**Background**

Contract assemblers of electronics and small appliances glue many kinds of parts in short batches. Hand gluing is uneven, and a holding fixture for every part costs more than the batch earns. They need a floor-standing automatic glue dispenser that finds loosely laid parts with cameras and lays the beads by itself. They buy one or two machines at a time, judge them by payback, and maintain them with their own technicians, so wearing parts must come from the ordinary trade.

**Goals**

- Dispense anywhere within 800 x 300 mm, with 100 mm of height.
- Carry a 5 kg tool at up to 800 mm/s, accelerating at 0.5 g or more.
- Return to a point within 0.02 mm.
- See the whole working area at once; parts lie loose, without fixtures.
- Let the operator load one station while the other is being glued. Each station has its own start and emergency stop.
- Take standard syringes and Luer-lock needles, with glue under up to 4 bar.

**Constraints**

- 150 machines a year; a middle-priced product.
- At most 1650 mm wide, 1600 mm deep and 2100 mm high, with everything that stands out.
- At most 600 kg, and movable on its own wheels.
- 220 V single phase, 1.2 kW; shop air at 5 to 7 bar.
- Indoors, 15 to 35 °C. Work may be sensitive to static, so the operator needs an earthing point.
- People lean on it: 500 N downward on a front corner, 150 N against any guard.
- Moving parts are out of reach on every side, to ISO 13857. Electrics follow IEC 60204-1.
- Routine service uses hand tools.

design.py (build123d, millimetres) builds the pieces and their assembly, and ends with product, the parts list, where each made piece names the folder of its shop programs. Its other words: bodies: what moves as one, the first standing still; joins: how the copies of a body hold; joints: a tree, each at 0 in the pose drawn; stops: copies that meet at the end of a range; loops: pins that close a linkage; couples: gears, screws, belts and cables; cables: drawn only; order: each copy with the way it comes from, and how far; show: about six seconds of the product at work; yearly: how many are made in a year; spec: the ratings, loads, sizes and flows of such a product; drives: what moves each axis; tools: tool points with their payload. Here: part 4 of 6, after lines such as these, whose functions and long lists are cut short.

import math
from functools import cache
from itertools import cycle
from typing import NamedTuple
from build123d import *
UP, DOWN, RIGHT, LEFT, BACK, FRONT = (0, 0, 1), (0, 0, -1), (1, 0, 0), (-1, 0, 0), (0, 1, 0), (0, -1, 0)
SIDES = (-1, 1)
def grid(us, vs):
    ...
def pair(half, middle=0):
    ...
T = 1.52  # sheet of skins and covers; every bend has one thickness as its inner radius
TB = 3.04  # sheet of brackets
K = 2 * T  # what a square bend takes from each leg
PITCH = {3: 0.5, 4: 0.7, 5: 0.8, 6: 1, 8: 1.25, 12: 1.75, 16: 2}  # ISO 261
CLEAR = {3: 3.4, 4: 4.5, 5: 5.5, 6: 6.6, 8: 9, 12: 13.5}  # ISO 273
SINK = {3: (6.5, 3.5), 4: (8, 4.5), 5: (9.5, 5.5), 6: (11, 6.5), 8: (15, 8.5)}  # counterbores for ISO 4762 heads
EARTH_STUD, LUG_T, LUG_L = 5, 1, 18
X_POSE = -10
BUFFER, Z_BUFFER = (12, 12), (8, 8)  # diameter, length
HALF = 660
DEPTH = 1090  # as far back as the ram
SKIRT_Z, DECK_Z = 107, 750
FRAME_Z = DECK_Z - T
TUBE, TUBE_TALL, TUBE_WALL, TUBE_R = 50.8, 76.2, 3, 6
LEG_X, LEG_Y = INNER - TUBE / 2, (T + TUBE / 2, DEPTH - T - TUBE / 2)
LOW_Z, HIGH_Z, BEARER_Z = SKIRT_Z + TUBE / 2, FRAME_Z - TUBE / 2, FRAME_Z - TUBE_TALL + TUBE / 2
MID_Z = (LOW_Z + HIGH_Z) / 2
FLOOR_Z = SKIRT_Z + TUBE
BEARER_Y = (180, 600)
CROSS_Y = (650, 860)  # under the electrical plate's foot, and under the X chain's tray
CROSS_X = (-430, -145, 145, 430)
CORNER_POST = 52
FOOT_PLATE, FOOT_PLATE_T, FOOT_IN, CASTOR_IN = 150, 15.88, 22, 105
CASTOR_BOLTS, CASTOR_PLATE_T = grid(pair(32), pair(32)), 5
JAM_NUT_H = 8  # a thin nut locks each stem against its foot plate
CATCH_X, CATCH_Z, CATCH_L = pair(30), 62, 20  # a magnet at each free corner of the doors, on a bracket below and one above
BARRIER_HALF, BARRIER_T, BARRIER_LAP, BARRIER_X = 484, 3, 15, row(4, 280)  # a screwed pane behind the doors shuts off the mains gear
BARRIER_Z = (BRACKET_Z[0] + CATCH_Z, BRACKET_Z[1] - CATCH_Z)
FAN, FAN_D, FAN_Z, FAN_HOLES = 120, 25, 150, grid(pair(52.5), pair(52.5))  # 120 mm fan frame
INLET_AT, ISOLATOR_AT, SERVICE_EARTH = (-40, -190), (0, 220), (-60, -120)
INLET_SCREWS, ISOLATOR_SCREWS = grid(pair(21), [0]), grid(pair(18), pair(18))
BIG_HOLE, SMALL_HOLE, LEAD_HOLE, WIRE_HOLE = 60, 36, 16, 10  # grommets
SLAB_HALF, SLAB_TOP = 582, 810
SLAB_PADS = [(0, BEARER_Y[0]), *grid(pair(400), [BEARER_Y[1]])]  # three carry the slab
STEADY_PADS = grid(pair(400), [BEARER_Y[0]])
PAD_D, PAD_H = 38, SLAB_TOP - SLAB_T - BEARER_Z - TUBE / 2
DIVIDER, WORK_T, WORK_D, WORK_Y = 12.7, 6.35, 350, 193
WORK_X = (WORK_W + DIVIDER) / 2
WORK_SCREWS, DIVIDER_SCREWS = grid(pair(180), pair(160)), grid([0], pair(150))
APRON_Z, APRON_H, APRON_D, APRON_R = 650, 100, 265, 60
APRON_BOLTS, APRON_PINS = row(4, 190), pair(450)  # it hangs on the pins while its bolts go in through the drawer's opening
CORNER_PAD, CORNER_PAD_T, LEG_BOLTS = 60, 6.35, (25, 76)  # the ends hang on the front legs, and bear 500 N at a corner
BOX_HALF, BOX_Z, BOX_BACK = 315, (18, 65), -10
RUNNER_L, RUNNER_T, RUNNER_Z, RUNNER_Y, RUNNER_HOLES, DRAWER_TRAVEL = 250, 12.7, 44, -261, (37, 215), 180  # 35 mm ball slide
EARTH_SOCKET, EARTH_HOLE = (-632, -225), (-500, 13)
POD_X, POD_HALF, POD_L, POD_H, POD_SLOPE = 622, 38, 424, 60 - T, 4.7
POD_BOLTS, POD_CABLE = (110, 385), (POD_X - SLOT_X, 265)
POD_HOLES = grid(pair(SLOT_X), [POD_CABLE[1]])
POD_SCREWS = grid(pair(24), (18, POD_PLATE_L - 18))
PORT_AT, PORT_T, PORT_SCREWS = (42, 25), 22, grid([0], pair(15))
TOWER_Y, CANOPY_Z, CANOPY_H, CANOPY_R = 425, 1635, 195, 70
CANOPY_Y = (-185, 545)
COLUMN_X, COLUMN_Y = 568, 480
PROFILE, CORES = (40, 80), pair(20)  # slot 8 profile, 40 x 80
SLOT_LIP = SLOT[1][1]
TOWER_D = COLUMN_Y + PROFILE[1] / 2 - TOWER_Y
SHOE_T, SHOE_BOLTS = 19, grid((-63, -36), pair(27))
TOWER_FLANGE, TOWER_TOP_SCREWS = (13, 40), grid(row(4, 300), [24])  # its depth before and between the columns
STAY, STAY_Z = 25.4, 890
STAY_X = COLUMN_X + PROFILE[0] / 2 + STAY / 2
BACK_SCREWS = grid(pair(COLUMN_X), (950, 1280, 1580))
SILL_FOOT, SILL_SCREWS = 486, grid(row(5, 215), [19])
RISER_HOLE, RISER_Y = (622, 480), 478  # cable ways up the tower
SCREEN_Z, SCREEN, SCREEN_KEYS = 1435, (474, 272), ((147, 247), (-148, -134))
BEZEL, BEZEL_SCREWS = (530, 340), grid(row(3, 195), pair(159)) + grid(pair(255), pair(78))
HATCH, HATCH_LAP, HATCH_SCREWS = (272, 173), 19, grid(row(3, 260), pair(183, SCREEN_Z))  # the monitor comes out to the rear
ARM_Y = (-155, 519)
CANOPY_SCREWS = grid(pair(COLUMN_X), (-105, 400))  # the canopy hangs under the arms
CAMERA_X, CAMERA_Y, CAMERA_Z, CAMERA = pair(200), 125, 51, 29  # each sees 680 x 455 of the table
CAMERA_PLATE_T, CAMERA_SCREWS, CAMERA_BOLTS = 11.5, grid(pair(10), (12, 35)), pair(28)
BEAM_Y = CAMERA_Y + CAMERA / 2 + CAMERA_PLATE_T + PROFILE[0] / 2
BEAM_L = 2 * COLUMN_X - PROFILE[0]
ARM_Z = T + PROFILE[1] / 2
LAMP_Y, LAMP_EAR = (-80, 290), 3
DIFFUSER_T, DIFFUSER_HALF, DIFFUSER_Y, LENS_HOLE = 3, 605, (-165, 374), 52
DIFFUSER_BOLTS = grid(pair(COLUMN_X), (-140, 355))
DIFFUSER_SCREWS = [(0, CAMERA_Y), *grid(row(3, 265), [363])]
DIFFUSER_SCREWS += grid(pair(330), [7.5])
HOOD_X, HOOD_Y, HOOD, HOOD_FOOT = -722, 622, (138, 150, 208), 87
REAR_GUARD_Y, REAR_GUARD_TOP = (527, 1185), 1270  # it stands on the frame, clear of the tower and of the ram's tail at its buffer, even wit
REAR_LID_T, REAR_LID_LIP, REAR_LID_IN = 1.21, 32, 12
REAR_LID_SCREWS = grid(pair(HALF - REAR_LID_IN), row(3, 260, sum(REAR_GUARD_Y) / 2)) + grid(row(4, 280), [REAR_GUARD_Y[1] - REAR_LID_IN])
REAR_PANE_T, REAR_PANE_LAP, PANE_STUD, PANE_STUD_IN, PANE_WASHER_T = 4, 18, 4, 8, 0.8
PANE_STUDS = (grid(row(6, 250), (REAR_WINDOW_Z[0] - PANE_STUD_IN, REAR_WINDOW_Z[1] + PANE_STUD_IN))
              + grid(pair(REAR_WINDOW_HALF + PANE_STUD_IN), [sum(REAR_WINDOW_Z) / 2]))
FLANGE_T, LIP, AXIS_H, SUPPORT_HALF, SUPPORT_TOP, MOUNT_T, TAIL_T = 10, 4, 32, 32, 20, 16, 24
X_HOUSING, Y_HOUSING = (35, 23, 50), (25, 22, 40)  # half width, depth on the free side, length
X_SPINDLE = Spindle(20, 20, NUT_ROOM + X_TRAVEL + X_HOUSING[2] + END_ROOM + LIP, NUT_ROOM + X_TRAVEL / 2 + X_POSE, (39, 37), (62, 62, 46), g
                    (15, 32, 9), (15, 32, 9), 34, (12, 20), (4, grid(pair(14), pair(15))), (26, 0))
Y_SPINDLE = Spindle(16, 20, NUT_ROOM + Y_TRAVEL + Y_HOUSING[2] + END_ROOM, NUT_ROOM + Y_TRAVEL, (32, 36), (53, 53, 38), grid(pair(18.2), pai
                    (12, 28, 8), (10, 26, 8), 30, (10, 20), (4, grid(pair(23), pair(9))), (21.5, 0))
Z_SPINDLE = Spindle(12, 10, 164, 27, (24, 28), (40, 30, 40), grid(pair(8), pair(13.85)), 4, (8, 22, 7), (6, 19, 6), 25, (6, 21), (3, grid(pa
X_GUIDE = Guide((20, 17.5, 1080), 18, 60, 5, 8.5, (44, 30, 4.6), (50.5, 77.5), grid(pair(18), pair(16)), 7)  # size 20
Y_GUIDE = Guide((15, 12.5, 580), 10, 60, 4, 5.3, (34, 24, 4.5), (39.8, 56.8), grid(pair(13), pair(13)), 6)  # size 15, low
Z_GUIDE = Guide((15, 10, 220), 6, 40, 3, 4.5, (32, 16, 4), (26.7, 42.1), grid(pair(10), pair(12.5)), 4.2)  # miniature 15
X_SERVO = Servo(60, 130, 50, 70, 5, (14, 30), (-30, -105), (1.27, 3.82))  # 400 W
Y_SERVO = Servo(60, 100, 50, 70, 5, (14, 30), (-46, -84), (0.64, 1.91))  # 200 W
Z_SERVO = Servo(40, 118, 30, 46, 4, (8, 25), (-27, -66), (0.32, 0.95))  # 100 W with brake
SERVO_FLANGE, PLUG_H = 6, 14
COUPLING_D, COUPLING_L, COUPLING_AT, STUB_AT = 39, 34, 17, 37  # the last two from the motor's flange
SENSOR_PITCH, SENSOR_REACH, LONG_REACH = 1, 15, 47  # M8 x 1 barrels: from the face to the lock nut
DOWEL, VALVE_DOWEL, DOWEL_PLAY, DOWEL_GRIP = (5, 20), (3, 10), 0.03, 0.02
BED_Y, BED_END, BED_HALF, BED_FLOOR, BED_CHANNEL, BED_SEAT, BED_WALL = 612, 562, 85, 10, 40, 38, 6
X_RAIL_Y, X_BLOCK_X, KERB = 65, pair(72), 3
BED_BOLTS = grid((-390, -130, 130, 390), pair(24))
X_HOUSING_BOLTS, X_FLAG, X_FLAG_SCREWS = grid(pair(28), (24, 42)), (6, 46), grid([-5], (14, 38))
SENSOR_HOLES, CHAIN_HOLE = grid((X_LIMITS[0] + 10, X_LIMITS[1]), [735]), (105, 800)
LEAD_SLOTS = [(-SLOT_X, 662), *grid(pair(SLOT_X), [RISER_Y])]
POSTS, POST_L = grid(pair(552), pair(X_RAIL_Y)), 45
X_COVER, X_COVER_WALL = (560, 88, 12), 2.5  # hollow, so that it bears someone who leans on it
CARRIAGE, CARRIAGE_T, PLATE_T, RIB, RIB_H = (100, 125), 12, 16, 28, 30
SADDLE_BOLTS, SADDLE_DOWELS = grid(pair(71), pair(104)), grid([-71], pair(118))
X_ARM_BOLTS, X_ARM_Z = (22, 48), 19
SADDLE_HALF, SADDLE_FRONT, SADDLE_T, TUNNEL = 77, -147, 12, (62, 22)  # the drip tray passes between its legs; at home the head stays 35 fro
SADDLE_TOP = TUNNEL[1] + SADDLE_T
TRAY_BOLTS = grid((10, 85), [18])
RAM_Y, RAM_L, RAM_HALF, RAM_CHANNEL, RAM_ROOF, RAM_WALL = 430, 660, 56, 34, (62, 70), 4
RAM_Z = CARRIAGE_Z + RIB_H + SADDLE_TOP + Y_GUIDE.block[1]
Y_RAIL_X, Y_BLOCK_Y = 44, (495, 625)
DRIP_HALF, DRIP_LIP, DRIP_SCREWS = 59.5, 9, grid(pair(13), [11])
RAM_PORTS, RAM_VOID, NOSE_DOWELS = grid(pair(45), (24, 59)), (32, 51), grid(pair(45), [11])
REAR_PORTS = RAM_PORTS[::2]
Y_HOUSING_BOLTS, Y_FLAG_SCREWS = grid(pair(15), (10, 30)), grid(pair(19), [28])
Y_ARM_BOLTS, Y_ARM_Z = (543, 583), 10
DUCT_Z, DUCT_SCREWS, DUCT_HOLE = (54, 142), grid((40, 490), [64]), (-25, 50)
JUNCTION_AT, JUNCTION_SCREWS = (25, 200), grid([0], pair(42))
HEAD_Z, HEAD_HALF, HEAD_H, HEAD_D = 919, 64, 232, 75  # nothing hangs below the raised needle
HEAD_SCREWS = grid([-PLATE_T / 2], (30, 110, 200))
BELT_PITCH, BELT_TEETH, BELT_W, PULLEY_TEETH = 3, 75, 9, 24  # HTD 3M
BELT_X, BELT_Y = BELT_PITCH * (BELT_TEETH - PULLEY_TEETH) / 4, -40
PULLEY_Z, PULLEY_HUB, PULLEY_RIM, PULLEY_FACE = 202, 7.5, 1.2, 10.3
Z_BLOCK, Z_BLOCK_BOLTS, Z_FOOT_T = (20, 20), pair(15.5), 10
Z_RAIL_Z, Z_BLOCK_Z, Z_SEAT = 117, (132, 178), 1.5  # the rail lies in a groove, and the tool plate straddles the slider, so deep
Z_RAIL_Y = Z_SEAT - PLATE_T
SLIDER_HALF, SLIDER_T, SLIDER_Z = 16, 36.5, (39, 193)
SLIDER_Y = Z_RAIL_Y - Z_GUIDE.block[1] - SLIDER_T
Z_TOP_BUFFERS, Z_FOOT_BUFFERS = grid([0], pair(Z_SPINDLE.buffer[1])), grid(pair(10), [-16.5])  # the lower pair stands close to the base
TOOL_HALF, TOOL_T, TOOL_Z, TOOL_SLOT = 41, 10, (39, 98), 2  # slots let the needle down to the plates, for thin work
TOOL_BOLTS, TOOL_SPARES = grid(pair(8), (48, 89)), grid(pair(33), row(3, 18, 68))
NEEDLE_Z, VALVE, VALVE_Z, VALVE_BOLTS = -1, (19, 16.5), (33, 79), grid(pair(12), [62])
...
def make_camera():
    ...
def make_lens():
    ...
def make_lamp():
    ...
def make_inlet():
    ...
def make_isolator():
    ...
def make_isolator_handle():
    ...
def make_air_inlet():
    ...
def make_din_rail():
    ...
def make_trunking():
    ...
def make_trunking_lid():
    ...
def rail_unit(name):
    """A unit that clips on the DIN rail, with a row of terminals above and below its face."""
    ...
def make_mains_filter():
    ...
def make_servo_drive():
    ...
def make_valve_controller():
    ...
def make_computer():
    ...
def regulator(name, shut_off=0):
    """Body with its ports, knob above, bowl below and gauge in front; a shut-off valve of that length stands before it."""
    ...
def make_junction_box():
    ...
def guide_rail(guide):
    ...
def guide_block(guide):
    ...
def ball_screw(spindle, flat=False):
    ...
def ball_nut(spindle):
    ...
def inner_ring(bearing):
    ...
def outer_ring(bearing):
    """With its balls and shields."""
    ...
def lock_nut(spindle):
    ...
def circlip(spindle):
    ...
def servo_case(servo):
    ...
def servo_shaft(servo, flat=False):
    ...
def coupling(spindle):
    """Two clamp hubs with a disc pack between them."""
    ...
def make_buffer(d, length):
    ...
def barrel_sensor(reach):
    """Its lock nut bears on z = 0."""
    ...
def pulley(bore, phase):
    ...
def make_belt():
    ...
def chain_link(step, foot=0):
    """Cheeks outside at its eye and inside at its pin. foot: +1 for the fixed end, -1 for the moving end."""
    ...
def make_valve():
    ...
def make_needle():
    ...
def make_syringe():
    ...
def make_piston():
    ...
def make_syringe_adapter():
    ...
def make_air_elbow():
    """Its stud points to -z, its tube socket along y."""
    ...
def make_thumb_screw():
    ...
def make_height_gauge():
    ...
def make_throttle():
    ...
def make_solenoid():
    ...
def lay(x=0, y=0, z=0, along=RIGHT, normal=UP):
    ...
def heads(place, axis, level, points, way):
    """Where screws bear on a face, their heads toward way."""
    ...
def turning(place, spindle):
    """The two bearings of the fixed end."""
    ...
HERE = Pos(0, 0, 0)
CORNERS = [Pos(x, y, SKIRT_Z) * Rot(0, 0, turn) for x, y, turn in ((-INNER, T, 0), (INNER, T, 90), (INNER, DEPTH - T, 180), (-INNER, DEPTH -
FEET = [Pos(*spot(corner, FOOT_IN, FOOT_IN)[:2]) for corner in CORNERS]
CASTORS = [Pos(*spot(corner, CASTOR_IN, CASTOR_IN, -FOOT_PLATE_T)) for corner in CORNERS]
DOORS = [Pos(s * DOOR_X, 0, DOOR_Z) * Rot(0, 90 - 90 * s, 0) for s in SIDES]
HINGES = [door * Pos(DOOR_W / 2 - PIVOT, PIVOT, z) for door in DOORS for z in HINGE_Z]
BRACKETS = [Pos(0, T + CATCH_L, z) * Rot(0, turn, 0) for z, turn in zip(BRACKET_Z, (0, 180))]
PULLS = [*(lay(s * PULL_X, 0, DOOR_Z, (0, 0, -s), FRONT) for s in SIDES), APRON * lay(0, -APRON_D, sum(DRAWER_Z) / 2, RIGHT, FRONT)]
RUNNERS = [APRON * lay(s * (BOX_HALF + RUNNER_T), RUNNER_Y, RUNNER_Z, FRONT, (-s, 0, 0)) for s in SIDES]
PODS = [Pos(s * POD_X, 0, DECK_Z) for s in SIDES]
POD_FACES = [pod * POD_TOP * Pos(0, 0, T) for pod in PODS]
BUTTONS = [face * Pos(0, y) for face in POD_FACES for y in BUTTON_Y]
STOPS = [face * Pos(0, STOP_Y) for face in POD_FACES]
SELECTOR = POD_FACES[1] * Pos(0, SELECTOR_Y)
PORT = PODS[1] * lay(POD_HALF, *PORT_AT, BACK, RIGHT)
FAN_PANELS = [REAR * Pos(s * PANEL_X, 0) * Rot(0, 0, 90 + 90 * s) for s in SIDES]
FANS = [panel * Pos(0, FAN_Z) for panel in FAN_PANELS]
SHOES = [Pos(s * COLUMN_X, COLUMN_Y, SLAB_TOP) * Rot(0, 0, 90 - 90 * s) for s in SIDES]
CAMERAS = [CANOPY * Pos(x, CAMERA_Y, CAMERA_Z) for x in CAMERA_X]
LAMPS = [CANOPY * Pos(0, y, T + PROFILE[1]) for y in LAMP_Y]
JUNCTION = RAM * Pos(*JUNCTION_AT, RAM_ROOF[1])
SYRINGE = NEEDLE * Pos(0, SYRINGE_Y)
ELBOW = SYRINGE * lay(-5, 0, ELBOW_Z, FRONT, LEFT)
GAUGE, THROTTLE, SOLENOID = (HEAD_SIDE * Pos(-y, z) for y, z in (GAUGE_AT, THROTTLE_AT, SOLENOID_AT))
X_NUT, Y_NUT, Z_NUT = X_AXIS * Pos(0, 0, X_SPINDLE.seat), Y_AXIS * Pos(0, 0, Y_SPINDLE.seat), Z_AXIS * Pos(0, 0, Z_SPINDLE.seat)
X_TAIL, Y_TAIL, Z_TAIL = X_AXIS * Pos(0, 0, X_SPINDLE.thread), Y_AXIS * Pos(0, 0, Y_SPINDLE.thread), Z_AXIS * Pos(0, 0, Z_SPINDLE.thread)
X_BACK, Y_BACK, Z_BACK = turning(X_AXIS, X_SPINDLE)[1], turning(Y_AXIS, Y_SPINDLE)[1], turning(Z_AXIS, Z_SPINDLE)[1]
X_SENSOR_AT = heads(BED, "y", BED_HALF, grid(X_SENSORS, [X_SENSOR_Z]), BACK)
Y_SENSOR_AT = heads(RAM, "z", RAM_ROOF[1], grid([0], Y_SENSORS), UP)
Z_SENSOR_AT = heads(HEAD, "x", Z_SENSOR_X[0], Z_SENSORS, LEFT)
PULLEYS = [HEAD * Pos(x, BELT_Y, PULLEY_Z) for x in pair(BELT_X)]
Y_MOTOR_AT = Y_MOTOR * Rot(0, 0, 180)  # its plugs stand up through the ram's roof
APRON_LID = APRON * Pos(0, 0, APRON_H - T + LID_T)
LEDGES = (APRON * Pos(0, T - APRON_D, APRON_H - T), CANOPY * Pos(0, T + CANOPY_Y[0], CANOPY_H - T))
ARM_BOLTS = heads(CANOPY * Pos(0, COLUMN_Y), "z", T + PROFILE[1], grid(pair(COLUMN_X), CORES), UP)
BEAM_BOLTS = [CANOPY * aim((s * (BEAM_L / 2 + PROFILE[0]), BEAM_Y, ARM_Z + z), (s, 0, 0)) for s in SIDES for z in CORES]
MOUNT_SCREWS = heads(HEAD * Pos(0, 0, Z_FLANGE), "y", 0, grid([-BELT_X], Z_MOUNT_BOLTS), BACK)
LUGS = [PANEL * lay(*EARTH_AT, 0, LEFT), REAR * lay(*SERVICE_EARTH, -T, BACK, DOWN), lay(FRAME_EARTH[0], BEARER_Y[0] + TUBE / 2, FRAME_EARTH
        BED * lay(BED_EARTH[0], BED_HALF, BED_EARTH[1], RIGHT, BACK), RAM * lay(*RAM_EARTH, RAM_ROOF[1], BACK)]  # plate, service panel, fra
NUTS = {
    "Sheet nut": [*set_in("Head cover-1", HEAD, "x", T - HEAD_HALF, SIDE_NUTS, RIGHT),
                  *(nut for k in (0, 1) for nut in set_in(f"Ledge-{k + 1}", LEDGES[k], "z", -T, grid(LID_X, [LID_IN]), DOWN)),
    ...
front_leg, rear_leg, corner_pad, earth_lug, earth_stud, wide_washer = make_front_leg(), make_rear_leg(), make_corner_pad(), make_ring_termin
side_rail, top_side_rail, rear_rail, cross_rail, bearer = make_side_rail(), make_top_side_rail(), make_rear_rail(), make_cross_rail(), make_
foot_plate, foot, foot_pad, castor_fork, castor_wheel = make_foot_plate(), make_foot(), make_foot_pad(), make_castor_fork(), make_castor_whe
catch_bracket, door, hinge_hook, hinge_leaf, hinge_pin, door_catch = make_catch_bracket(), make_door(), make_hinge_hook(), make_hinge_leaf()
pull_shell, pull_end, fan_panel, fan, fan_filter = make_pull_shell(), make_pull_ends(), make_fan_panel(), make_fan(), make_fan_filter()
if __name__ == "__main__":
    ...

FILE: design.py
    slab_pad, steady_pad, work_plate, ledge = make_slab_pad(), ring(CLEAR[12], 50, 0, PAD_H), make_work_plate(), make_ledge()
    drawer_cheek, runner, runner_tongue, pod_frame, pod_cheek_plate = make_drawer_cheek(), make_runner(), make_runner_tongue(), make_pod_frame(), make_pod_cheek()
    push_button, stop_body, stop_head, button_nut = make_push_button(), make_stop_body(), make_stop_head(), hex_nut(22, 25, 3)
    column, column_shoe, panel_stay, canopy_arm, slot_nut = make_column(), make_column_shoe(), make_panel_stay(), make_canopy_arm(), make_slot_nut()
    camera_plate, camera, lens, lamp, servo_drive = make_camera_plate(), make_camera(), make_lens(), make_lamp(), make_servo_drive()
    board_post, cover_post, small_grommet, dowel, buffer = standoff(3, BOARD_POST, 6), standoff(4, POST_L, 8), grommet(SMALL_HOLE, T), make_dowel(*DOWEL), make_buffer(*BUFFER)
    motor_mount, x_rail, x_block, y_rail, y_block, z_block_unit = make_motor_mount(), guide_rail(X_GUIDE), guide_block(X_GUIDE), guide_rail(Y_GUIDE), guide_block(Y_GUIDE), guide_block(Z_GUIDE)
    x_inner, x_outer, y_inner, y_outer, z_inner, z_outer = (make(s.fixed) for s in (X_SPINDLE, Y_SPINDLE, Z_SPINDLE) for make in (inner_ring, outer_ring))
    x_link, y_link, work_screw, lead_grommet, pod_grommet = chain_link(X_CHAIN.step), chain_link(Y_CHAIN.step), flat_screw(5, 16), split_grommet(T), split_grommet(K)
    jam_nut, z_buffer, valve_dowel = hex_nut(16, 24, JAM_NUT_H), make_buffer(*Z_BUFFER), make_dowel(*VALVE_DOWEL)
    sheet_nut, plate_nut, apron_nut, rivet_nut, leg_nut = make_clinch_nut(3), make_clinch_nut(4), make_rivet_nut(6), make_rivet_nut(5), make_rivet_nut(8)
    pane_stud, pane_washer, pane_nut = make_stud(PANE_STUD), ring(4.3, 9, 0, PANE_WASHER_T), make_pane_nut()
    assembly = Compound(children=[
        *[lay(x, LEG_Y[0], MID_Z, UP, BACK) * front_leg for x in pair(LEG_X)],  # Front leg
        *[lay(x, LEG_Y[1], MID_Z, UP, BACK) * rear_leg for x in pair(LEG_X)],  # Rear leg
        Pos(0, LEG_Y[0], LOW_Z) * make_sill_rail(),  # Sill rail-1
        *[lay(x, DEPTH / 2, LOW_Z, BACK) * side_rail for x in pair(LEG_X)],  # Side rail
        *[lay(x, DEPTH / 2, FRAME_Z - TUBE_TALL / 2, BACK) * top_side_rail for x in pair(LEG_X)],  # Top side rail
        Pos(0, LEG_Y[0], BEARER_Z) * make_apron_rail(),  # Apron rail-1
        *[Pos(0, LEG_Y[1], z) * rear_rail for z in (LOW_Z, HIGH_Z)],  # Rear rail
        *[Pos(0, y, z) * cross_rail for y, z in zip(CROSS_Y, (LOW_Z, HIGH_Z))],  # Cross rail
        *[Pos(0, y, BEARER_Z) * bearer for y in BEARER_Y],  # Bearer
        *[corner * foot_plate for corner in CORNERS],  # Foot plate
        Pos(0, DEPTH / 2, FLOOR_Z) * make_cabinet_floor(),  # Cabinet floor-1
        Pos(0, 0, DECK_Z) * make_deck(),  # Deck-1
        Pos(0, 0, SKIRT_Z) * make_front_skin(),  # Front skin-1
        Pos(T / 2 - HALF, CORNER_POST, SKIRT_Z) * make_side_skin(),  # Side skin-1
        FLANK * make_control_skin(),  # Control skin-1
        *[place * door for place in DOORS],  # Door
        *[place * hinge_hook for place in HINGES],  # Hinge hook
        *[place * hinge_leaf for place in HINGES],  # Hinge leaf
        *[Pos(place.position) * hinge_pin for place in HINGES],  # Hinge pin
        *[place * pull_shell for place in PULLS],  # Pull shell
        *[place * Rot(0, 0, turn) * pull_end for place in PULLS for turn in (0, 180)],  # Pull end
        *[place * catch_bracket for place in BRACKETS],  # Catch bracket
        *[p * door_catch for place in BRACKETS for p in heads(place, "y", 0, grid(CATCH_X, [CATCH_Z]), FRONT)],  # Door catch
        *[p * cap_screw(4, 8) for place in BRACKETS for p in heads(place, "y", T, grid(CATCH_X, [CATCH_Z]), BACK)],  # Catch screw
        Pos(0, T + CATCH_L, 0) * make_mains_barrier(),  # Mains barrier-1
        *[p * button_screw(4, 10) for p in heads(HERE, "y", T + CATCH_L - BARRIER_T, grid(BARRIER_X, BARRIER_Z), FRONT)],  # Barrier screw
        *[place * foot for place in FEET],  # Foot
        *[place * foot_pad for place in FEET],  # Foot pad
        *[place * Pos(0, 0, SKIRT_Z - FOOT_PLATE_T - JAM_NUT_H) * jam_nut for place in FEET],  # Jam nut
        *[place * castor_fork for place in CASTORS],  # Castor fork
        *[place * aim((0, WHEEL_AT[0] - 2, WHEEL_AT[1]), RIGHT) * castor_wheel for place in CASTORS],  # Castor wheel
        *[p * cap_screw(8, 20) for place in CASTORS for p in heads(place, "z", -CASTOR_PLATE_T, CASTOR_BOLTS, DOWN)],  # Castor bolt
        *[place * fan_panel for place in FAN_PANELS],  # Fan panel
        *[place * Pos(0, 0, -T) * fan for place in FANS],  # Fan
        *[place * fan_filter for place in FANS],  # Fan filter
        *[p * button_screw(4, 20) for place in FANS for p in heads(place, "z", 8, FAN_HOLES, UP)],  # Fan screw
        REAR * make_service_panel(),  # Service panel-1
        REAR * Pos(*INLET_AT) * make_inlet(),  # Mains inlet-1
        *[p * button_screw(3, 8) for p in heads(REAR, "z", 3, shifted(INLET_SCREWS, *INLET_AT), UP)],  # Inlet screw
        REAR * Pos(*ISOLATOR_AT, -T) * make_isolator(),  # Isolator-1
        REAR * Pos(*ISOLATOR_AT) * make_isolator_handle(),  # Isolator handle-1
        *[p * button_screw(4, 16) for p in heads(REAR, "z", 5, shifted(ISOLATOR_SCREWS, *ISOLATOR_AT), UP)],  # Isolator screw
        *[p * button_screw(5, 16) for p in heads(HERE, "y", DEPTH, grid(REAR_SCREWS, (LOW_Z, HIGH_Z)), BACK)],  # Rear screw
        FLANK * Pos(*ON_SIDE["Valve controller"][:2]) * make_valve_controller(),  # Valve controller-1
        FLANK * Pos(*ON_SIDE["Filter regulator"][:2]) * regulator("Filter regulator", SHUT_OFF),  # Filter regulator-1
        FLANK * Pos(*ON_SIDE["Precision regulator"][:2]) * regulator("Precision regulator"),  # Precision regulator-1
        *[p * button_screw(4, 8) for p in heads(FLANK, "z", EAR_T, FLANK_SCREWS, UP)],  # Control screw
        FLANK * Pos(*AIR_INLET_AT) * make_air_inlet(),  # Air inlet-1
        FLANK * aim((*AIR_INLET_AT, -T), DOWN) * hex_nut(16, 19, 4),  # Air inlet nut-1
        Pos(*CHAIN_HOLE, DECK_Z) * grommet(BIG_HOLE, T),  # Chain grommet-1
        *[place * small_grommet for place in (*(Pos(*p, DECK_Z) for p in SENSOR_HOLES), RAM * Pos(*DUCT_HOLE, DUCT_Z[1]))],  # Grommet
        *[Pos(*p, DECK_Z) * lead_grommet for p in LEAD_SLOTS],  # Lead grommet
        *[Pos(*p, DECK_Z + T) * pod_grommet for p in POD_HOLES],  # Pod grommet
        *[CANOPY * Pos(x, RISER_HOLE[1], T) * small_grommet for x in pair(RISER_HOLE[0])],  # Canopy grommet
        APRON * aim((EARTH_HOLE[0], 0, EARTH_HOLE[1]), FRONT) * grommet(WIRE_HOLE, T),  # Wire grommet-1
        *[place * sheet_nut for _, place in NUTS["Sheet nut"]],  # Sheet nut
        *[place * plate_nut for _, place in NUTS["Plate nut"]],  # Plate nut
        *[place * apron_nut for _, place in NUTS["Apron nut"]],  # Apron nut
        *[place * rivet_nut for _, place in NUTS["Rivet nut"]],  # Rivet nut
        *[place * leg_nut for _, place in NUTS["Leg nut"]],  # Leg nut
        *[place * earth_lug for place in LUGS],  # Earth lug
        *[place * Pos(0, 0, -sheet) * earth_stud for place, sheet in zip(LUGS, (PANEL_T, T))],  # Earth stud
        *[place * Pos(0, 0, LUG_T) * hex_nut(EARTH_STUD, 8, 4.7) for place in LUGS[:2]],  # Earth nut
        LUGS[2] * Pos(0, 0, LUG_T) * button_screw(EARTH_STUD, 16),  # Frame earth screw-1
        *[place * Pos(0, 0, LUG_T) * button_screw(EARTH_STUD, 10) for place in LUGS[3:]],  # Earth screw

        Pos(0, PANEL_Y, 0) * make_electrical_plate(),  # Electrical plate-1
        *[p * button_screw(5, 16) for p in heads(HERE, "y", PANEL_Y + PANEL_T, grid(CROSS_X, [PLATE_BOLT_Z]), BACK)],  # Plate top screw
        *[p * button_screw(5, 16) for p in heads(HERE, "z", FLOOR_Z + T + PANEL_T, grid(CROSS_X, CROSS_Y[:1]), UP)],  # Plate foot screw
        PANEL * Pos(*PLATE_HOLE) * grommet(BIG_HOLE, PANEL_T),  # Plate grommet-1
        PANEL * Pos(*RAIL_AT) * make_din_rail(),  # DIN rail-1
        PANEL * Pos(*TRUNK_AT) * make_trunking(),  # Trunking-1
        PANEL * Pos(*TRUNK_AT) * make_trunking_lid(),  # Trunking lid-1
        *[p * button_screw(4, 6) for p in heads(PANEL, "z", 1, shifted(RAIL_SCREWS, *RAIL_AT), UP) + heads(PANEL, "z", 1.5, shifted(TRUNK_SCREWS, *TRUNK_AT), UP)],  # Rail screw
        PANEL * Pos(ON_RAIL["Breaker"][0], RAIL_AT[1]) * rail_unit("Breaker"),  # Breaker-1
        *[PANEL * Pos(x, RAIL_AT[1]) * rail_unit("Contactor") for x in CONTACTOR_X],  # Contactor
        PANEL * Pos(ON_RAIL["Safety relay"][0], RAIL_AT[1]) * rail_unit("Safety relay"),  # Safety relay-1
        PANEL * Pos(ON_RAIL["Power supply"][0], RAIL_AT[1]) * rail_unit("Power supply"),  # Power supply-1
        PANEL * Pos(ON_RAIL["PLC"][0], RAIL_AT[1]) * rail_unit("PLC"),  # PLC-1
        PANEL * Pos(ON_RAIL["Terminals"][0], RAIL_AT[1]) * rail_unit("Terminals"),  # Terminals-1
        PANEL * Pos(*ON_PLATE["Mains filter"][:2]) * make_mains_filter(),  # Mains filter-1
        *[PANEL * Pos(x, ON_PLATE["Servo drive"][1]) * servo_drive for x in DRIVE_X],  # Servo drive
        PANEL * Pos(*ON_PLATE["Computer"][:2]) * make_computer(),  # Computer-1
        *[p * button_screw(4, 8) for p in heads(PANEL, "z", EAR_T, UNIT_SCREWS, UP)],  # Unit screw
        *[p * board_post for p in heads(PANEL, "z", 0, shifted(BOARD_HOLES, *BOARD_AT), UP)],  # Board post
        PANEL * Pos(*BOARD_AT, BOARD_POST) * make_interface_board(),  # Interface board-1
        *[p * button_screw(3, 6) for p in heads(PANEL, "z", BOARD_POST + BOARD_T, shifted(BOARD_HOLES, *BOARD_AT), UP)],  # Board screw

        *[Pos(*p, BEARER_Z + TUBE / 2) * slab_pad for p in SLAB_PADS],  # Slab pad
        *[Pos(*p, BEARER_Z + TUBE / 2) * steady_pad for p in STEADY_PADS],  # Steady pad
        Pos(0, 0, SLAB_TOP) * make_slab(),  # Granite slab-1
        *[p * cap_screw(12, 30) for p in heads(HERE, "z", BEARER_Z + TUBE / 2 - TUBE_WALL, SLAB_PADS + STEADY_PADS, DOWN)],  # Slab bolt
        *[Pos(x, WORK_Y, SLAB_TOP) * work_plate for x in pair(WORK_X)],  # Work plate
        *[p * work_screw for p in heads(HERE, "z", SLAB_TOP + WORK_T, WORK_INSERTS, UP)],  # Work plate screw
        Pos(0, WORK_Y, SLAB_TOP) * make_divider(),  # Divider-1
        *[p * flat_screw(4, 16) for p in heads(Pos(0, WORK_Y), "z", SLAB_TOP + WORK_T, DIVIDER_SCREWS, UP)],  # Divider screw

        APRON * make_apron_tray(),  # Apron tray-1
        APRON * make_apron_band(),  # Apron band-1
        *[place * ledge for place in LEDGES],  # Ledge
        *[APRON * Pos(s * LEG_X, -T - CORNER_PAD_T / 2) * Rot(0, 0, 90 - 90 * s) * corner_pad for s in SIDES],  # Corner pad
        *[p * cap_screw(8, 30) for p in heads(APRON, "y", -T - CORNER_PAD_T, grid(pair(LEG_X), LEG_BOLTS), FRONT)],  # Leg bolt
        *[p * cap_screw(6, 20) for p in heads(HERE, "y", -T, grid(APRON_BOLTS, [BEARER_Z]), FRONT)],  # Apron bolt
        *[p * earth_stud for p in heads(HERE, "y", -T, grid(APRON_PINS, [BEARER_Z]), BACK)],  # Apron pin
        APRON_LID * make_apron_top(),  # Apron top-1
        *[p * button_screw(3, 6) for p in heads(APRON_LID, "z", 0, lid_screws(-APRON_D, 0), UP)],  # Apron screw
        APRON_LID * Pos(*EARTH_SOCKET) * make_earth_socket(),  # Earth socket-1
        aim((*EARTH_SOCKET, DECK_Z - T), DOWN) * hex_nut(8, 11, 3),  # Earth socket nut-1
        *[APRON * Pos(x, 0) * drawer_cheek for x in pair(BOX_HALF + RUNNER_T + TB / 2)],  # Drawer cheek
        APRON * make_drawer(),  # Drawer-1
        APRON * Pos(0, -APRON_D) * make_drawer_front(),  # Drawer front-1
        *[place * runner for place in RUNNERS],  # Runner
        *[place * runner_tongue for place in RUNNERS],  # Runner tongue
        *[place * aim((-x, 0, -TB), DOWN) * button_screw(4, 6) for place in RUNNERS for x in RUNNER_HOLES],  # Runner screw
        *[place * Pos(-x, 0, RUNNER_T + T) * button_screw(4, 6) for place in RUNNERS for x in RUNNER_HOLES],  # Drawer screw
        APRON * Pos(-70, -170, BOX_Z[0] + T) * make_keyboard(),  # Keyboard-1
        APRON * Pos(200, -170, BOX_Z[0] + T) * make_mouse(),  # Mouse-1

        *[pod * pod_frame for pod in PODS],  # Pod frame
        *[Pos(x, 0, DECK_Z) * pod_cheek_plate for x in (*pair(POD_HALF - T / 2, -POD_X), POD_X - POD_HALF + T / 2)],  # Pod cheek
        PODS[1] * Pos(POD_HALF - T / 2, 0) * make_port_cheek(),  # Port cheek-1
        *[p * button_screw(5, 16) for p in heads(HERE, "z", DECK_Z + T, grid(pair(LEG_X), POD_BOLTS), UP)],  # Pod bolt
        PODS[0] * POD_TOP * make_left_pod_plate(),  # Left pod plate-1
        PODS[1] * POD_TOP * make_right_pod_plate(),  # Right pod plate-1
        *[p * button_screw(3, 6) for face in POD_FACES for p in heads(face, "z", 0, POD_SCREWS, UP)],  # Pod screw
        *[place * push_button for place in BUTTONS],  # Push button
        SELECTOR * make_selector(),  # Selector-1
        *[place * stop_body for place in STOPS],  # Stop body
        *[place * stop_head for place in STOPS],  # Stop head
        *[place * aim((0, 0, -T), DOWN) * button_nut for place in (*BUTTONS, SELECTOR, *STOPS)],  # Button nut
        PORT * make_service_port(),  # Service port-1
        *[p * cap_screw(3, 22) for p in heads(PORT, "z", PORT_T - SINK[3][1], PORT_SCREWS, UP)],  # Port screw

        *[shoe * column_shoe for shoe in SHOES],  # Column shoe
        *[shoe * Pos(0, 0, SHOE_T) * column for shoe in SHOES],  # Column
        *[p * cap_screw(8, 30) for shoe in SHOES for p in heads(shoe, "z", SINK[8][1], grid([0], CORES), DOWN)],  # Column screw
        *[p * cap_screw(8, 35) for p in heads(HERE, "z", SLAB_TOP + SHOE_T, SHOE_INSERTS, UP)],  # Shoe bolt
        *[Pos(x, TOWER_Y + T, STAY_Z) * panel_stay for x in pair(STAY_X)],  # Panel stay
        *[lay(s * (STAY_X - STAY / 2 - SLOT_LIP), COLUMN_Y + CORES[0], STAY_Z, UP, (s, 0, 0)) * slot_nut for s in SIDES],  # Stay nut
        *[aim((s * (STAY_X + STAY / 2), COLUMN_Y + CORES[0], STAY_Z), (s, 0, 0)) * cap_screw(5, 35) for s in SIDES],  # Stay screw
        TOWER * make_tower_front(),  # Tower front-1
        *[p * button_screw(4, 10) for p in heads(TOWER, "y", 0, grid(pair(STAY_X), [STAY_Z]), FRONT)],  # Tower screw
        *[p * button_screw(4, 8) for p in heads(TOWER, "z", CANOPY_Z + T, TOWER_TOP_SCREWS, UP)],  # Tower top screw
        TOWER * make_sill(),  # Sill-1
        *[p * button_screw(5, 12) for p in heads(TOWER, "z", SLAB_TOP + T, SILL_SCREWS, UP)],  # Sill screw
        TOWER * Pos(0, TOWER_D) * make_tower_back(),  # Tower back-1
        *[TOWER * lay(x, TOWER_D - SLOT_LIP, z, UP, BACK) * slot_nut for x, z in BACK_SCREWS],  # Back nut
        *[p * button_screw(5, 12) for p in heads(TOWER, "y", TOWER_D + T, BACK_SCREWS, BACK)],  # Back screw
        TOWER * Pos(0, TOWER_D + T) * make_monitor_hatch(),  # Monitor hatch-1
        *[p * button_screw(3, 6) for p in heads(TOWER, "y", TOWER_D + K, HATCH_SCREWS, BACK)],  # Hatch screw
        MONITOR * make_monitor(),  # Monitor-1
        MONITOR * make_screen(),  # Screen-1
        TOWER * Pos(0, -T, SCREEN_Z) * make_bezel(),  # Bezel-1
        *[p * button_screw(4, 10) for p in heads(MONITOR, "z", K, BEZEL_SCREWS, UP)],  # Bezel screw
        Pos(HOOD_X, HOOD_Y, DECK_Z) * make_motor_hood(),  # Motor hood-1
        *[p * button_screw(5, 16) for p in heads(HERE, "z", DECK_Z + T, HOOD_SCREWS, UP)],  # Hood screw
        HERE * make_rear_guard(),  # Rear guard-1
        *[p * button_screw(5, 16) for p in heads(HERE, "z", DECK_Z + T, REAR_GUARD_SCREWS, UP)],  # Rear guard screw
        *[p * pane_stud for p in heads(HERE, "y", REAR_GUARD_Y[1] - T, PANE_STUDS, BACK)],  # Pane stud
        Pos(0, REAR_GUARD_Y[1], 0) * make_rear_guard_pane(),  # Rear guard pane-1
        *[p * pane_washer for p in heads(HERE, "y", REAR_GUARD_Y[1] + REAR_PANE_T, PANE_STUDS, BACK)],  # Pane washer
        *[p * pane_nut for p in heads(HERE, "y", REAR_GUARD_Y[1] + REAR_PANE_T + PANE_WASHER_T, PANE_STUDS, BACK)],  # Pane lock nut
        Pos(0, 0, REAR_GUARD_TOP) * make_rear_guard_lid(),  # Rear guard lid-1
        *[p * button_screw(4, 8) for p in heads(HERE, "z", REAR_GUARD_TOP + REAR_LID_T, REAR_LID_SCREWS, UP)],  # Rear lid screw

        CANOPY * make_canopy_tray(),  # Canopy tray-1
        CANOPY * make_canopy_band(),  # Canopy band-1
        *[CANOPY * lay(x, ARM_Y[1], ARM_Z, RIGHT, FRONT) * canopy_arm for x in pair(COLUMN_X)],  # Canopy arm
        *[p * wide_washer for p in ARM_BOLTS],  # Arm washer
        *[p * Pos(0, 0, 2) * cap_screw(8, 100) for p in ARM_BOLTS],  # Arm bolt
        *[CANOPY * lay(x, y, T + SLOT_LIP, BACK, DOWN) * slot_nut for x, y in CANOPY_SCREWS],  # Canopy nut
        *[p * button_screw(5, 12) for p in heads(CANOPY, "z", 0, CANOPY_SCREWS, DOWN)],  # Canopy screw
        CANOPY * lay(-BEAM_L / 2, BEAM_Y, ARM_Z, BACK, RIGHT) * make_camera_beam(),  # Camera beam-1
        *[p * wide_washer for p in BEAM_BOLTS],  # Beam washer
        *[p * Pos(0, 0, 2) * cap_screw(8, 60) for p in BEAM_BOLTS],  # Beam bolt
        *[place * Pos(0, CAMERA / 2) * camera_plate for place in CAMERAS],  # Camera plate
        *[place * camera for place in CAMERAS],  # Camera
        *[place * lens for place in CAMERAS],  # Lens
        *[p * cap_screw(3, 12) for place in CAMERAS for p in heads(place, "y", CAMERA / 2 + CAMERA_PLATE_T - SINK[3][1], CAMERA_SCREWS, BACK)],  # Camera screw
        *[CANOPY * lay(x + u, BEAM_Y - PROFILE[0] / 2 + SLOT_LIP, ARM_Z + CORES[1], RIGHT, FRONT) * slot_nut for x in CAMERA_X for u in CAMERA_BOLTS],  # Camera nut
        *[p * cap_screw(5, 20) for place in CAMERAS for p in heads(place, "y", CAMERA / 2, grid(CAMERA_BOLTS, [ARM_Z + CORES[1] - CAMERA_Z]), FRONT)],  # Camera bolt
        *[place * lamp for place in LAMPS],  # Lamp
        *[place * lay(x, 0, -SLOT_LIP, BACK) * slot_nut for place in LAMPS for x in pair(COLUMN_X)],  # Lamp nut
        *[place * Pos(x, 0, LAMP_EAR) * button_screw(5, 12) for place in LAMPS for x in pair(COLUMN_X)],  # Lamp screw
        CANOPY * make_diffuser(),  # Diffuser-1
        CANOPY * make_smoked_pane(),  # Smoked pane-1
        *[CANOPY * lay(x, y, T + SLOT_LIP, BACK, DOWN) * slot_nut for x, y in DIFFUSER_BOLTS],  # Diffuser nut
        *[p * button_screw(5, 16) for p in heads(CANOPY, "z", -DIFFUSER_T, DIFFUSER_BOLTS, DOWN)],  # Diffuser bolt
        *[p * button_screw(3, 8) for p in heads(CANOPY, "z", -DIFFUSER_T, DIFFUSER_SCREWS, DOWN)],  # Diffuser screw
        CANOPY * Pos(0, 0, CANOPY_H) * make_canopy_roof(),  # Canopy roof-1
        *[p * button_screw(3, 6) for p in heads(CANOPY, "z", CANOPY_H, lid_screws(*CANOPY_Y), UP)],  # Roof screw

        BED * make_x_bed(),  # X bed-1

        *[p * cap_screw(6, 25) for p in heads(BED, "z", BED_FLOOR, BED_BOLTS, UP)],  # X bed bolt
        *[BED * Pos(0, y, BED_SEAT) * x_rail for y in pair(X_RAIL_Y)],  # X rail
        *[p * cap_screw(5, 20) for p in heads(BED, "z", BED_SEAT + X_GUIDE.rail[1] - X_GUIDE.sunk, X_RAIL_SCREWS, UP)],  # X rail screw
        *[BED * Pos(X_POSE + x, y, BED_SEAT) * x_block for y in pair(X_RAIL_Y) for x in X_BLOCK_X],  # X block
        X_AXIS * ball_screw(X_SPINDLE),  # X ball screw-1
        X_NUT * ball_nut(X_SPINDLE),  # X ball nut-1
        X_NUT * make_x_nut_housing(),  # X nut housing-1
        *[p * cap_screw(5, 20) for p in heads(X_NUT, "z", -FLANGE_T, X_SPINDLE.bolts, DOWN)],  # X nut screw
        X_NUT * Pos(X_HOUSING[0], 0) * make_x_flag(),  # X flag-1
        *[p * button_screw(3, 6) for p in heads(X_NUT, "x", X_HOUSING[0] + T, X_FLAG_SCREWS, RIGHT)],  # X flag screw
        X_AXIS * make_x_fixed_support(),  # X fixed support-1
        *[place * x_inner for place in turning(X_AXIS, X_SPINDLE)],  # X thrust inner
        *[place * x_outer for place in turning(X_AXIS, X_SPINDLE)],  # X thrust outer
        X_BACK * make_x_retainer(),  # X retainer-1
        *[p * cap_screw(4, 10) for p in heads(X_BACK, "z", -TB, X_SPINDLE.keeper[1], DOWN)],  # X retainer screw
        X_BACK * lock_nut(X_SPINDLE),  # X lock nut-1
        X_TAIL * inner_ring(X_SPINDLE.loose),  # X tail inner-1
        X_TAIL * outer_ring(X_SPINDLE.loose),  # X tail outer-1
        X_TAIL * Pos(0, 0, X_SPINDLE.loose[2]) * circlip(X_SPINDLE),  # X circlip-1
        X_TAIL * Pos(0, 0, -LIP) * make_x_tail_support(),  # X tail support-1
        *[place * buffer for place in (X_AXIS * Pos(*X_SPINDLE.buffer, LIP), X_TAIL * aim((*X_SPINDLE.buffer, -LIP), DOWN))],  # X buffer
        *[place * motor_mount for place in (X_MOTOR, Y_MOTOR)],  # Motor mount
        *[p * cap_screw(6, 55) for p in heads(BED, "z", BED_FLOOR + AXIS_H + SUPPORT_TOP - SINK[6][1], X_SUPPORT_BOLTS, UP)],  # X support screw
        *[p * cap_screw(6, 16) for p in heads(BED, "z", SINK[6][1], X_MOUNT_BOLTS, DOWN)],  # X mount screw
        X_MOTOR * Pos(0, 0, COUPLING_AT) * coupling(X_SPINDLE),  # X coupling-1
        X_MOTOR * servo_case(X_SERVO),  # X motor-1
        X_MOTOR * servo_shaft(X_SERVO),  # X motor shaft-1
        *[p * cap_screw(5, 16) for p in heads(X_MOTOR, "z", -SERVO_FLANGE, servo_holes(X_SERVO), DOWN)],  # X motor screw
        *[place * barrel_sensor(LONG_REACH) for place in X_SENSOR_AT],  # X sensor
        CARRIAGE_AT * make_x_carriage(),  # X carriage-1
        *[p * cap_screw(5, 12) for p in heads(CARRIAGE_AT, "z", CARRIAGE_T - SINK[5][1], X_BLOCK_SCREWS, UP)],  # X block screw
        *[p * cap_screw(5, 16) for p in heads(CARRIAGE_AT, "z", CARRIAGE_T - SINK[5][1], X_NUT_BOLTS, UP)],  # X housing screw
        *[SADDLE * Pos(*p, -DOWEL[1] / 2) * dowel for p in SADDLE_DOWELS],  # Dowel
        *[p * cover_post for p in heads(BED, "z", BED_SEAT, POSTS, UP)],  # Cover post
        BED * Pos(0, 0, BED_SEAT + POST_L) * make_x_cover(),  # X cover-1
        *[p * button_screw(4, 8) for p in heads(BED, "z", BED_SEAT + POST_L + X_COVER_WALL, POSTS, UP)],  # X cover screw
        Pos(0, X_CHAIN_Y, DECK_Z) * make_x_chain_tray(),  # X chain tray-1
        *[p * button_screw(5, 16) for p in heads(HERE, "z", DECK_Z + TB, TRAY_SCREWS, UP)],  # X tray screw
        CARRIAGE_AT * Pos(0, CARRIAGE[1]) * make_x_chain_arm(),  # X chain arm-1
        *[p * cap_screw(5, 12) for p in heads(CARRIAGE_AT, "y", CARRIAGE[1] + TB, grid(X_ARM_BOLTS, [X_ARM_Z]), BACK)],  # X arm screw
        X_LINKS[0] * chain_link(X_CHAIN.step, 1),  # X chain foot-1
        *[place * x_link for place in X_LINKS[1:-1]],  # X chain link
        X_LINKS[-1] * chain_link(X_CHAIN.step, -1),  # X chain head-1
        *[p * button_screw(4, 6) for link, s in ((X_LINKS[0], 1), (X_LINKS[-1], -1)) for p in heads(link, "z", s * (LINK_H / 2 - LINK_FOOT), LINK_SCREWS, (0, 0, -s))],  # X chain screw

        SADDLE * make_saddle(),  # Saddle-1
        *[p * cap_screw(6, 45) for p in heads(SADDLE, "z", SADDLE_TOP, SADDLE_BOLTS, UP)],  # Saddle bolt
        *[lay(X_POSE + x, y, RAM_Z, BACK, DOWN) * y_block for x, y in grid(pair(Y_RAIL_X), Y_BLOCK_Y)],  # Y block
        *[p * cap_screw(4, 12) for p in heads(SADDLE, "z", TUNNEL[1] + SINK[4][1], Y_BLOCK_SCREWS, DOWN)],  # Y block screw
        *[p * cap_screw(5, 18) for p in heads(SADDLE, "z", TUNNEL[1] + SINK[5][1], Y_NUT_BOLTS, DOWN)],  # Y housing screw
        RAM * make_y_ram(),  # Y ram-1
        *[RAM * lay(x, Y_GUIDE.rail[2] / 2, 0, BACK, DOWN) * y_rail for x in pair(Y_RAIL_X)],  # Y rail
        *[p * cap_screw(4, 16) for p in heads(RAM, "z", Y_GUIDE.sunk - Y_GUIDE.rail[1], Y_RAIL_SCREWS, DOWN)],  # Y rail screw
        Y_AXIS * ball_screw(Y_SPINDLE),  # Y ball screw-1
        Y_NUT * ball_nut(Y_SPINDLE),  # Y ball nut-1
        Y_NUT * make_y_nut_housing(),  # Y nut housing-1
        *[p * cap_screw(4, 18) for p in heads(Y_NUT, "z", -FLANGE_T, Y_SPINDLE.bolts, DOWN)],  # Y nut screw
        Y_NUT * Pos(0, -Y_HOUSING[1]) * make_y_flag(),  # Y flag-1
        *[p * button_screw(3, 6) for p in heads(Y_NUT, "y", -Y_HOUSING[1] - T, Y_FLAG_SCREWS, FRONT)],  # Y flag screw
        Y_AXIS * make_y_fixed_support(),  # Y fixed support-1
        *[place * y_inner for place in turning(Y_AXIS, Y_SPINDLE)],  # Y thrust inner
        *[place * y_outer for place in turning(Y_AXIS, Y_SPINDLE)],  # Y thrust outer
        Y_BACK * make_y_retainer(),  # Y retainer-1
        *[p * cap_screw(4, 10) for p in heads(Y_BACK, "z", -TB, Y_SPINDLE.keeper[1], DOWN)],  # Y retainer screw
        Y_BACK * lock_nut(Y_SPINDLE),  # Y lock nut-1
        Y_TAIL * inner_ring(Y_SPINDLE.loose),  # Y tail inner-1
        Y_TAIL * outer_ring(Y_SPINDLE.loose),  # Y tail outer-1
        Y_TAIL * Pos(0, 0, Y_SPINDLE.loose[2]) * circlip(Y_SPINDLE),  # Y circlip-1
        *[place * buffer for place in (Y_AXIS * Pos(*Y_SPINDLE.buffer, LIP), Y_TAIL * aim((*Y_SPINDLE.buffer, 0), DOWN))],  # Y buffer
        *[p * cap_screw(6, 20) for p in heads(RAM, "z", RAM_ROOF[1], Y_ROOF_BOLTS, UP)],  # Y support screw
        Y_MOTOR * Pos(0, 0, COUPLING_AT) * coupling(Y_SPINDLE),  # Y coupling-1
        Y_MOTOR_AT * servo_case(Y_SERVO),  # Y motor-1
        Y_MOTOR * servo_shaft(Y_SERVO),  # Y motor shaft-1
        *[p * cap_screw(5, 16) for p in heads(Y_MOTOR, "z", -SERVO_FLANGE, servo_holes(Y_SERVO), DOWN)],  # Y motor screw
        *[place * barrel_sensor(SENSOR_REACH) for place in Y_SENSOR_AT],  # Y sensor
        JUNCTION * make_junction_box(),  # Junction box-1
        *[p * button_screw(4, 10) for p in heads(JUNCTION, "z", 3, JUNCTION_SCREWS, UP)],  # Junction screw
        RAM * make_ram_cover(),  # Ram cover-1
        *[p * button_screw(3, 6) for s in SIDES for p in heads(RAM, "x", s * (RAM_HALF + T), DUCT_SCREWS, (s, 0, 0))],  # Ram cover screw
        RAM * make_drip_tray(),  # Drip tray-1
        *[p * cap_screw(4, 16) for p in heads(HEAD, "y", SINK[4][1] - PLATE_T, DRIP_SCREWS, FRONT)],  # Drip tray screw
        *[p * cap_screw(6, 12) for p in heads(RAM, "y", RAM_L + T, REAR_PORTS, BACK)],  # Drip tray bolt
        SADDLE * make_y_chain_tray(),  # Y chain tray-1
        *[p * button_screw(4, 10) for p in heads(SADDLE, "x", SADDLE_HALF + TB, TRAY_BOLTS, RIGHT)],  # Y tray screw
        RAM * Pos(RAM_HALF, 0) * make_y_chain_arm(),  # Y chain arm-1
        *[p * cap_screw(5, 12) for p in heads(RAM, "x", RAM_HALF + TB, grid(Y_ARM_BOLTS, [Y_ARM_Z]), RIGHT)],  # Y arm screw
        Y_LINKS[0] * chain_link(Y_CHAIN.step, 1),  # Y chain foot-1
        *[place * y_link for place in Y_LINKS[1:-1]],  # Y chain link
        Y_LINKS[-1] * chain_link(Y_CHAIN.step, -1),  # Y chain head-1
        *[p * button_screw(4, 6) for link, s in ((Y_LINKS[0], 1), (Y_LINKS[-1], -1)) for p in heads(link, "z", s * (LINK_H / 2 - LINK_FOOT), LINK_SCREWS, (0, 0, -s))],  # Y chain screw

        HEAD * make_z_base(),  # Z base-1
        *[p * cap_screw(6, 25) for p in heads(RAM, "y", SINK[6][1] - PLATE_T, RAM_PORTS, FRONT)],  # Z base bolt
        *[p * dowel for p in heads(RAM, "y", DOWEL[1] / 2, NOSE_DOWELS, FRONT)],  # Nose dowel
        HEAD * lay(0, Z_RAIL_Y, Z_RAIL_Z, UP, FRONT) * guide_rail(Z_GUIDE),  # Z rail-1
        *[p * cap_screw(3, 12) for p in heads(HEAD, "y", Z_RAIL_Y + Z_GUIDE.sunk - Z_GUIDE.rail[1], Z_RAIL_SCREWS, FRONT)],  # Z rail screw
        *[HEAD * lay(0, Z_RAIL_Y, z, UP, FRONT) * z_block_unit for z in Z_BLOCK_Z],  # Z block
        Z_AXIS * ball_screw(Z_SPINDLE, flat=True),  # Z ball screw-1
        Z_NUT * ball_nut(Z_SPINDLE),  # Z ball nut-1
        Z_NUT * make_z_nut_housing(),  # Z nut housing-1
        *[p * cap_screw(4, 18) for p in heads(Z_NUT, "z", -FLANGE_T, Z_SPINDLE.bolts, DOWN)],  # Z nut screw
        Z_AXIS * make_z_fixed_support(),  # Z fixed support-1
        *[place * z_inner for place in turning(Z_AXIS, Z_SPINDLE)],  # Z thrust inner
        *[place * z_outer for place in turning(Z_AXIS, Z_SPINDLE)],  # Z thrust outer
        Z_BACK * make_z_retainer(),  # Z retainer-1
        *[p * cap_screw(3, 8) for p in heads(Z_BACK, "z", -TB, Z_SPINDLE.keeper[1], DOWN)],  # Z retainer screw
        Z_BACK * lock_nut(Z_SPINDLE),  # Z lock nut-1
        Z_TAIL * inner_ring(Z_SPINDLE.loose),  # Z tail inner-1
        Z_TAIL * outer_ring(Z_SPINDLE.loose),  # Z tail outer-1
        Z_TAIL * Pos(0, 0, Z_SPINDLE.loose[2]) * circlip(Z_SPINDLE),  # Z circlip-1
        Z_TAIL * make_z_tail_support(),  # Z tail support-1
        *[p * z_buffer for p in heads(Z_AXIS, "z", LIP, Z_TOP_BUFFERS, UP)],  # Z buffer
        *[p * buffer for p in heads(Z_TAIL, "z", 0, Z_FOOT_BUFFERS, DOWN)],  # Z foot buffer
        HEAD * make_z_sensor_block(),  # Z sensor block-1
        *[place * barrel_sensor(SENSOR_REACH) for place in Z_SENSOR_AT],  # Z sensor
        *[p * cap_screw(4, 55) for p in heads(HEAD, "y", BELT_Y - Z_BLOCK[1], Z_BASE_BOLTS, FRONT)],  # Z support screw
        Z_MOTOR * make_z_motor_mount(),  # Z motor mount-1
        *[p * ring(4.3, 9, 0, 0.8) for p in MOUNT_SCREWS],  # Z mount washer
        *[p * Pos(0, 0, 0.8) * cap_screw(4, 25) for p in MOUNT_SCREWS],  # Z mount screw
        HEAD * make_belt_guard(),  # Belt guard-1
        *[p * button_screw(3, 6) for p in heads(HEAD, "y", -PLATE_T - T, GUARD_SCREWS, FRONT)],  # Guard screw
        Z_MOTOR * servo_case(Z_SERVO),  # Z motor-1
        Z_MOTOR * servo_shaft(Z_SERVO, flat=True),  # Z motor shaft-1
        *[p * cap_screw(4, 14) for p in heads(Z_MOTOR, "z", -SERVO_FLANGE, servo_holes(Z_SERVO), DOWN)],  # Z motor screw
        PULLEYS[0] * pulley(Z_SERVO.shaft[0], 180 / PULLEY_TEETH),  # Motor pulley-1
        PULLEYS[0] * aim((0, -7.5, PULLEY_HUB / 2), FRONT) * set_screw(4, 4),  # Motor pulley screw-1
        PULLEYS[1] * pulley(Z_SPINDLE.stub[0], 0),  # Screw pulley-1
        PULLEYS[1] * aim((0, -7.5, PULLEY_HUB / 2), FRONT) * set_screw(4, 5),  # Screw pulley screw-1
        HEAD * Pos(0, BELT_Y, PULLEY_Z + PULLEY_HUB + PULLEY_RIM + PULLEY_FACE / 2) * make_belt(),  # Z belt-1
        HEAD * make_z_slider(),  # Z slider-1
        *[p * cap_screw(3, 40) for p in heads(HEAD, "y", SLIDER_Y, Z_BLOCK_SCREWS, FRONT)],  # Z block screw
        *[p * cap_screw(4, 35) for p in heads(HEAD, "x", SINK[4][1] - SLIDER_HALF, Z_NUT_BOLTS, LEFT)],  # Z housing screw
        HEAD * Pos(0, SLIDER_Y) * make_tool_plate(),  # Tool plate-1
        *[p * cap_screw(4, 16) for p in heads(HEAD, "y", SLIDER_Y - TOOL_T + SINK[4][1], TOOL_BOLTS, FRONT)],  # Tool plate screw
        *[p * valve_dowel for p in heads(NEEDLE, "y", VALVE[1] + VALVE_DOWEL[1] / 2, VALVE_PINS, FRONT)],  # Valve dowel
        HEAD * make_head_cover(),  # Head cover-1
        *[p * button_screw(3, 6) for s in SIDES for p in heads(HEAD, "x", s * HEAD_HALF, HEAD_SCREWS, (s, 0, 0))],  # Head cover screw
        GAUGE * make_height_gauge(),  # Height gauge-1
        HEAD * aim((-HEAD_HALF, *GAUGE_HOLE), LEFT) * grommet(LEAD_HOLE, T),  # Gauge grommet-1
        THROTTLE * make_throttle(),  # Air throttle-1
        *[p * cap_screw(3, 22) for place in (GAUGE, THROTTLE) for p in heads(place, "z", SIDE_T - SINK[3][1], SIDE_SCREWS, UP)],  # Side screw
        SOLENOID * make_solenoid(),  # Air solenoid-1
        *[p * cap_screw(3, 18) for p in heads(SOLENOID, "z", SOLENOID_T - SINK[3][1], SIDE_SCREWS, UP)],  # Solenoid screw
        NEEDLE * make_valve(),  # Screw valve-1
        *[p * cap_screw(4, 40) for p in heads(NEEDLE, "y", -VALVE[1], VALVE_BOLTS, FRONT)],  # Valve screw
        NEEDLE * make_needle(),  # Needle-1
        NEEDLE * Pos(0, 0, VALVE_Z[1]) * make_syringe_clamp(),  # Syringe clamp-1
        *[p * cap_screw(3, 14) for p in heads(NEEDLE, "z", VALVE_Z[1] + CLAMP_T, CLAMP_SCREWS, UP)],  # Clamp screw
        SYRINGE * aim((-SYRINGE_D / 2, 0, VALVE_Z[1] + CLAMP_T / 2), LEFT) * make_thumb_screw(),  # Thumb screw-1
        SYRINGE * make_syringe(),  # Syringe-1
        SYRINGE * make_piston(),  # Piston-1
        SYRINGE * make_syringe_adapter(),  # Syringe adapter-1
        ELBOW * make_air_elbow(),  # Air elbow-1
    ])


# ================================================================ bill of materials
WHITE, BLACK, STEEL, ZINC = "#e6e7ec paint", "black plastic", "bright steel", "zinc steel"
SATIN, ANODISED, POLISHED, GREY = "aluminium", "#29282c anodise", "polished stainless steel", "#c9cbcc plastic"
TUBING, SHEET, GALVANISED, STAINLESS = "mild steel S235", "steel DC01", "galvanised steel DX51D", "stainless steel 304"
PLATE, EXTRUDED = "aluminium 6061-T6", "aluminium 6063-T6"
PIECES, COUNT = {}, {}


def made(material, finish, counts):
    for name, count in counts.items():
        PIECES[name], COUNT[name] = {"folder": name.lower().replace(" ", "_"), "material": material, "finish": finish}, count


def bought(name, count, sold_as, material, finish, grams, threads=(), **more):
    PIECES[name], COUNT[name] = {"bought": sold_as, "material": material, "finish": finish, "grams": grams, **more}, count
    if threads:
        PIECES[name]["threads"] = list(threads)


def standard(sold_as, counts, finish=ZINC):
    for name, count in counts.items():
        PIECES[name], COUNT[name] = {"bought": sold_as, "finish": finish}, count


def female(d, points, way, depth, pitch=None):
    return [{"male": False, "d": d, "pitch": pitch or PITCH[d], "from": list(p), "to": [a + b * depth for a, b in zip(p, way)]} for p in points]
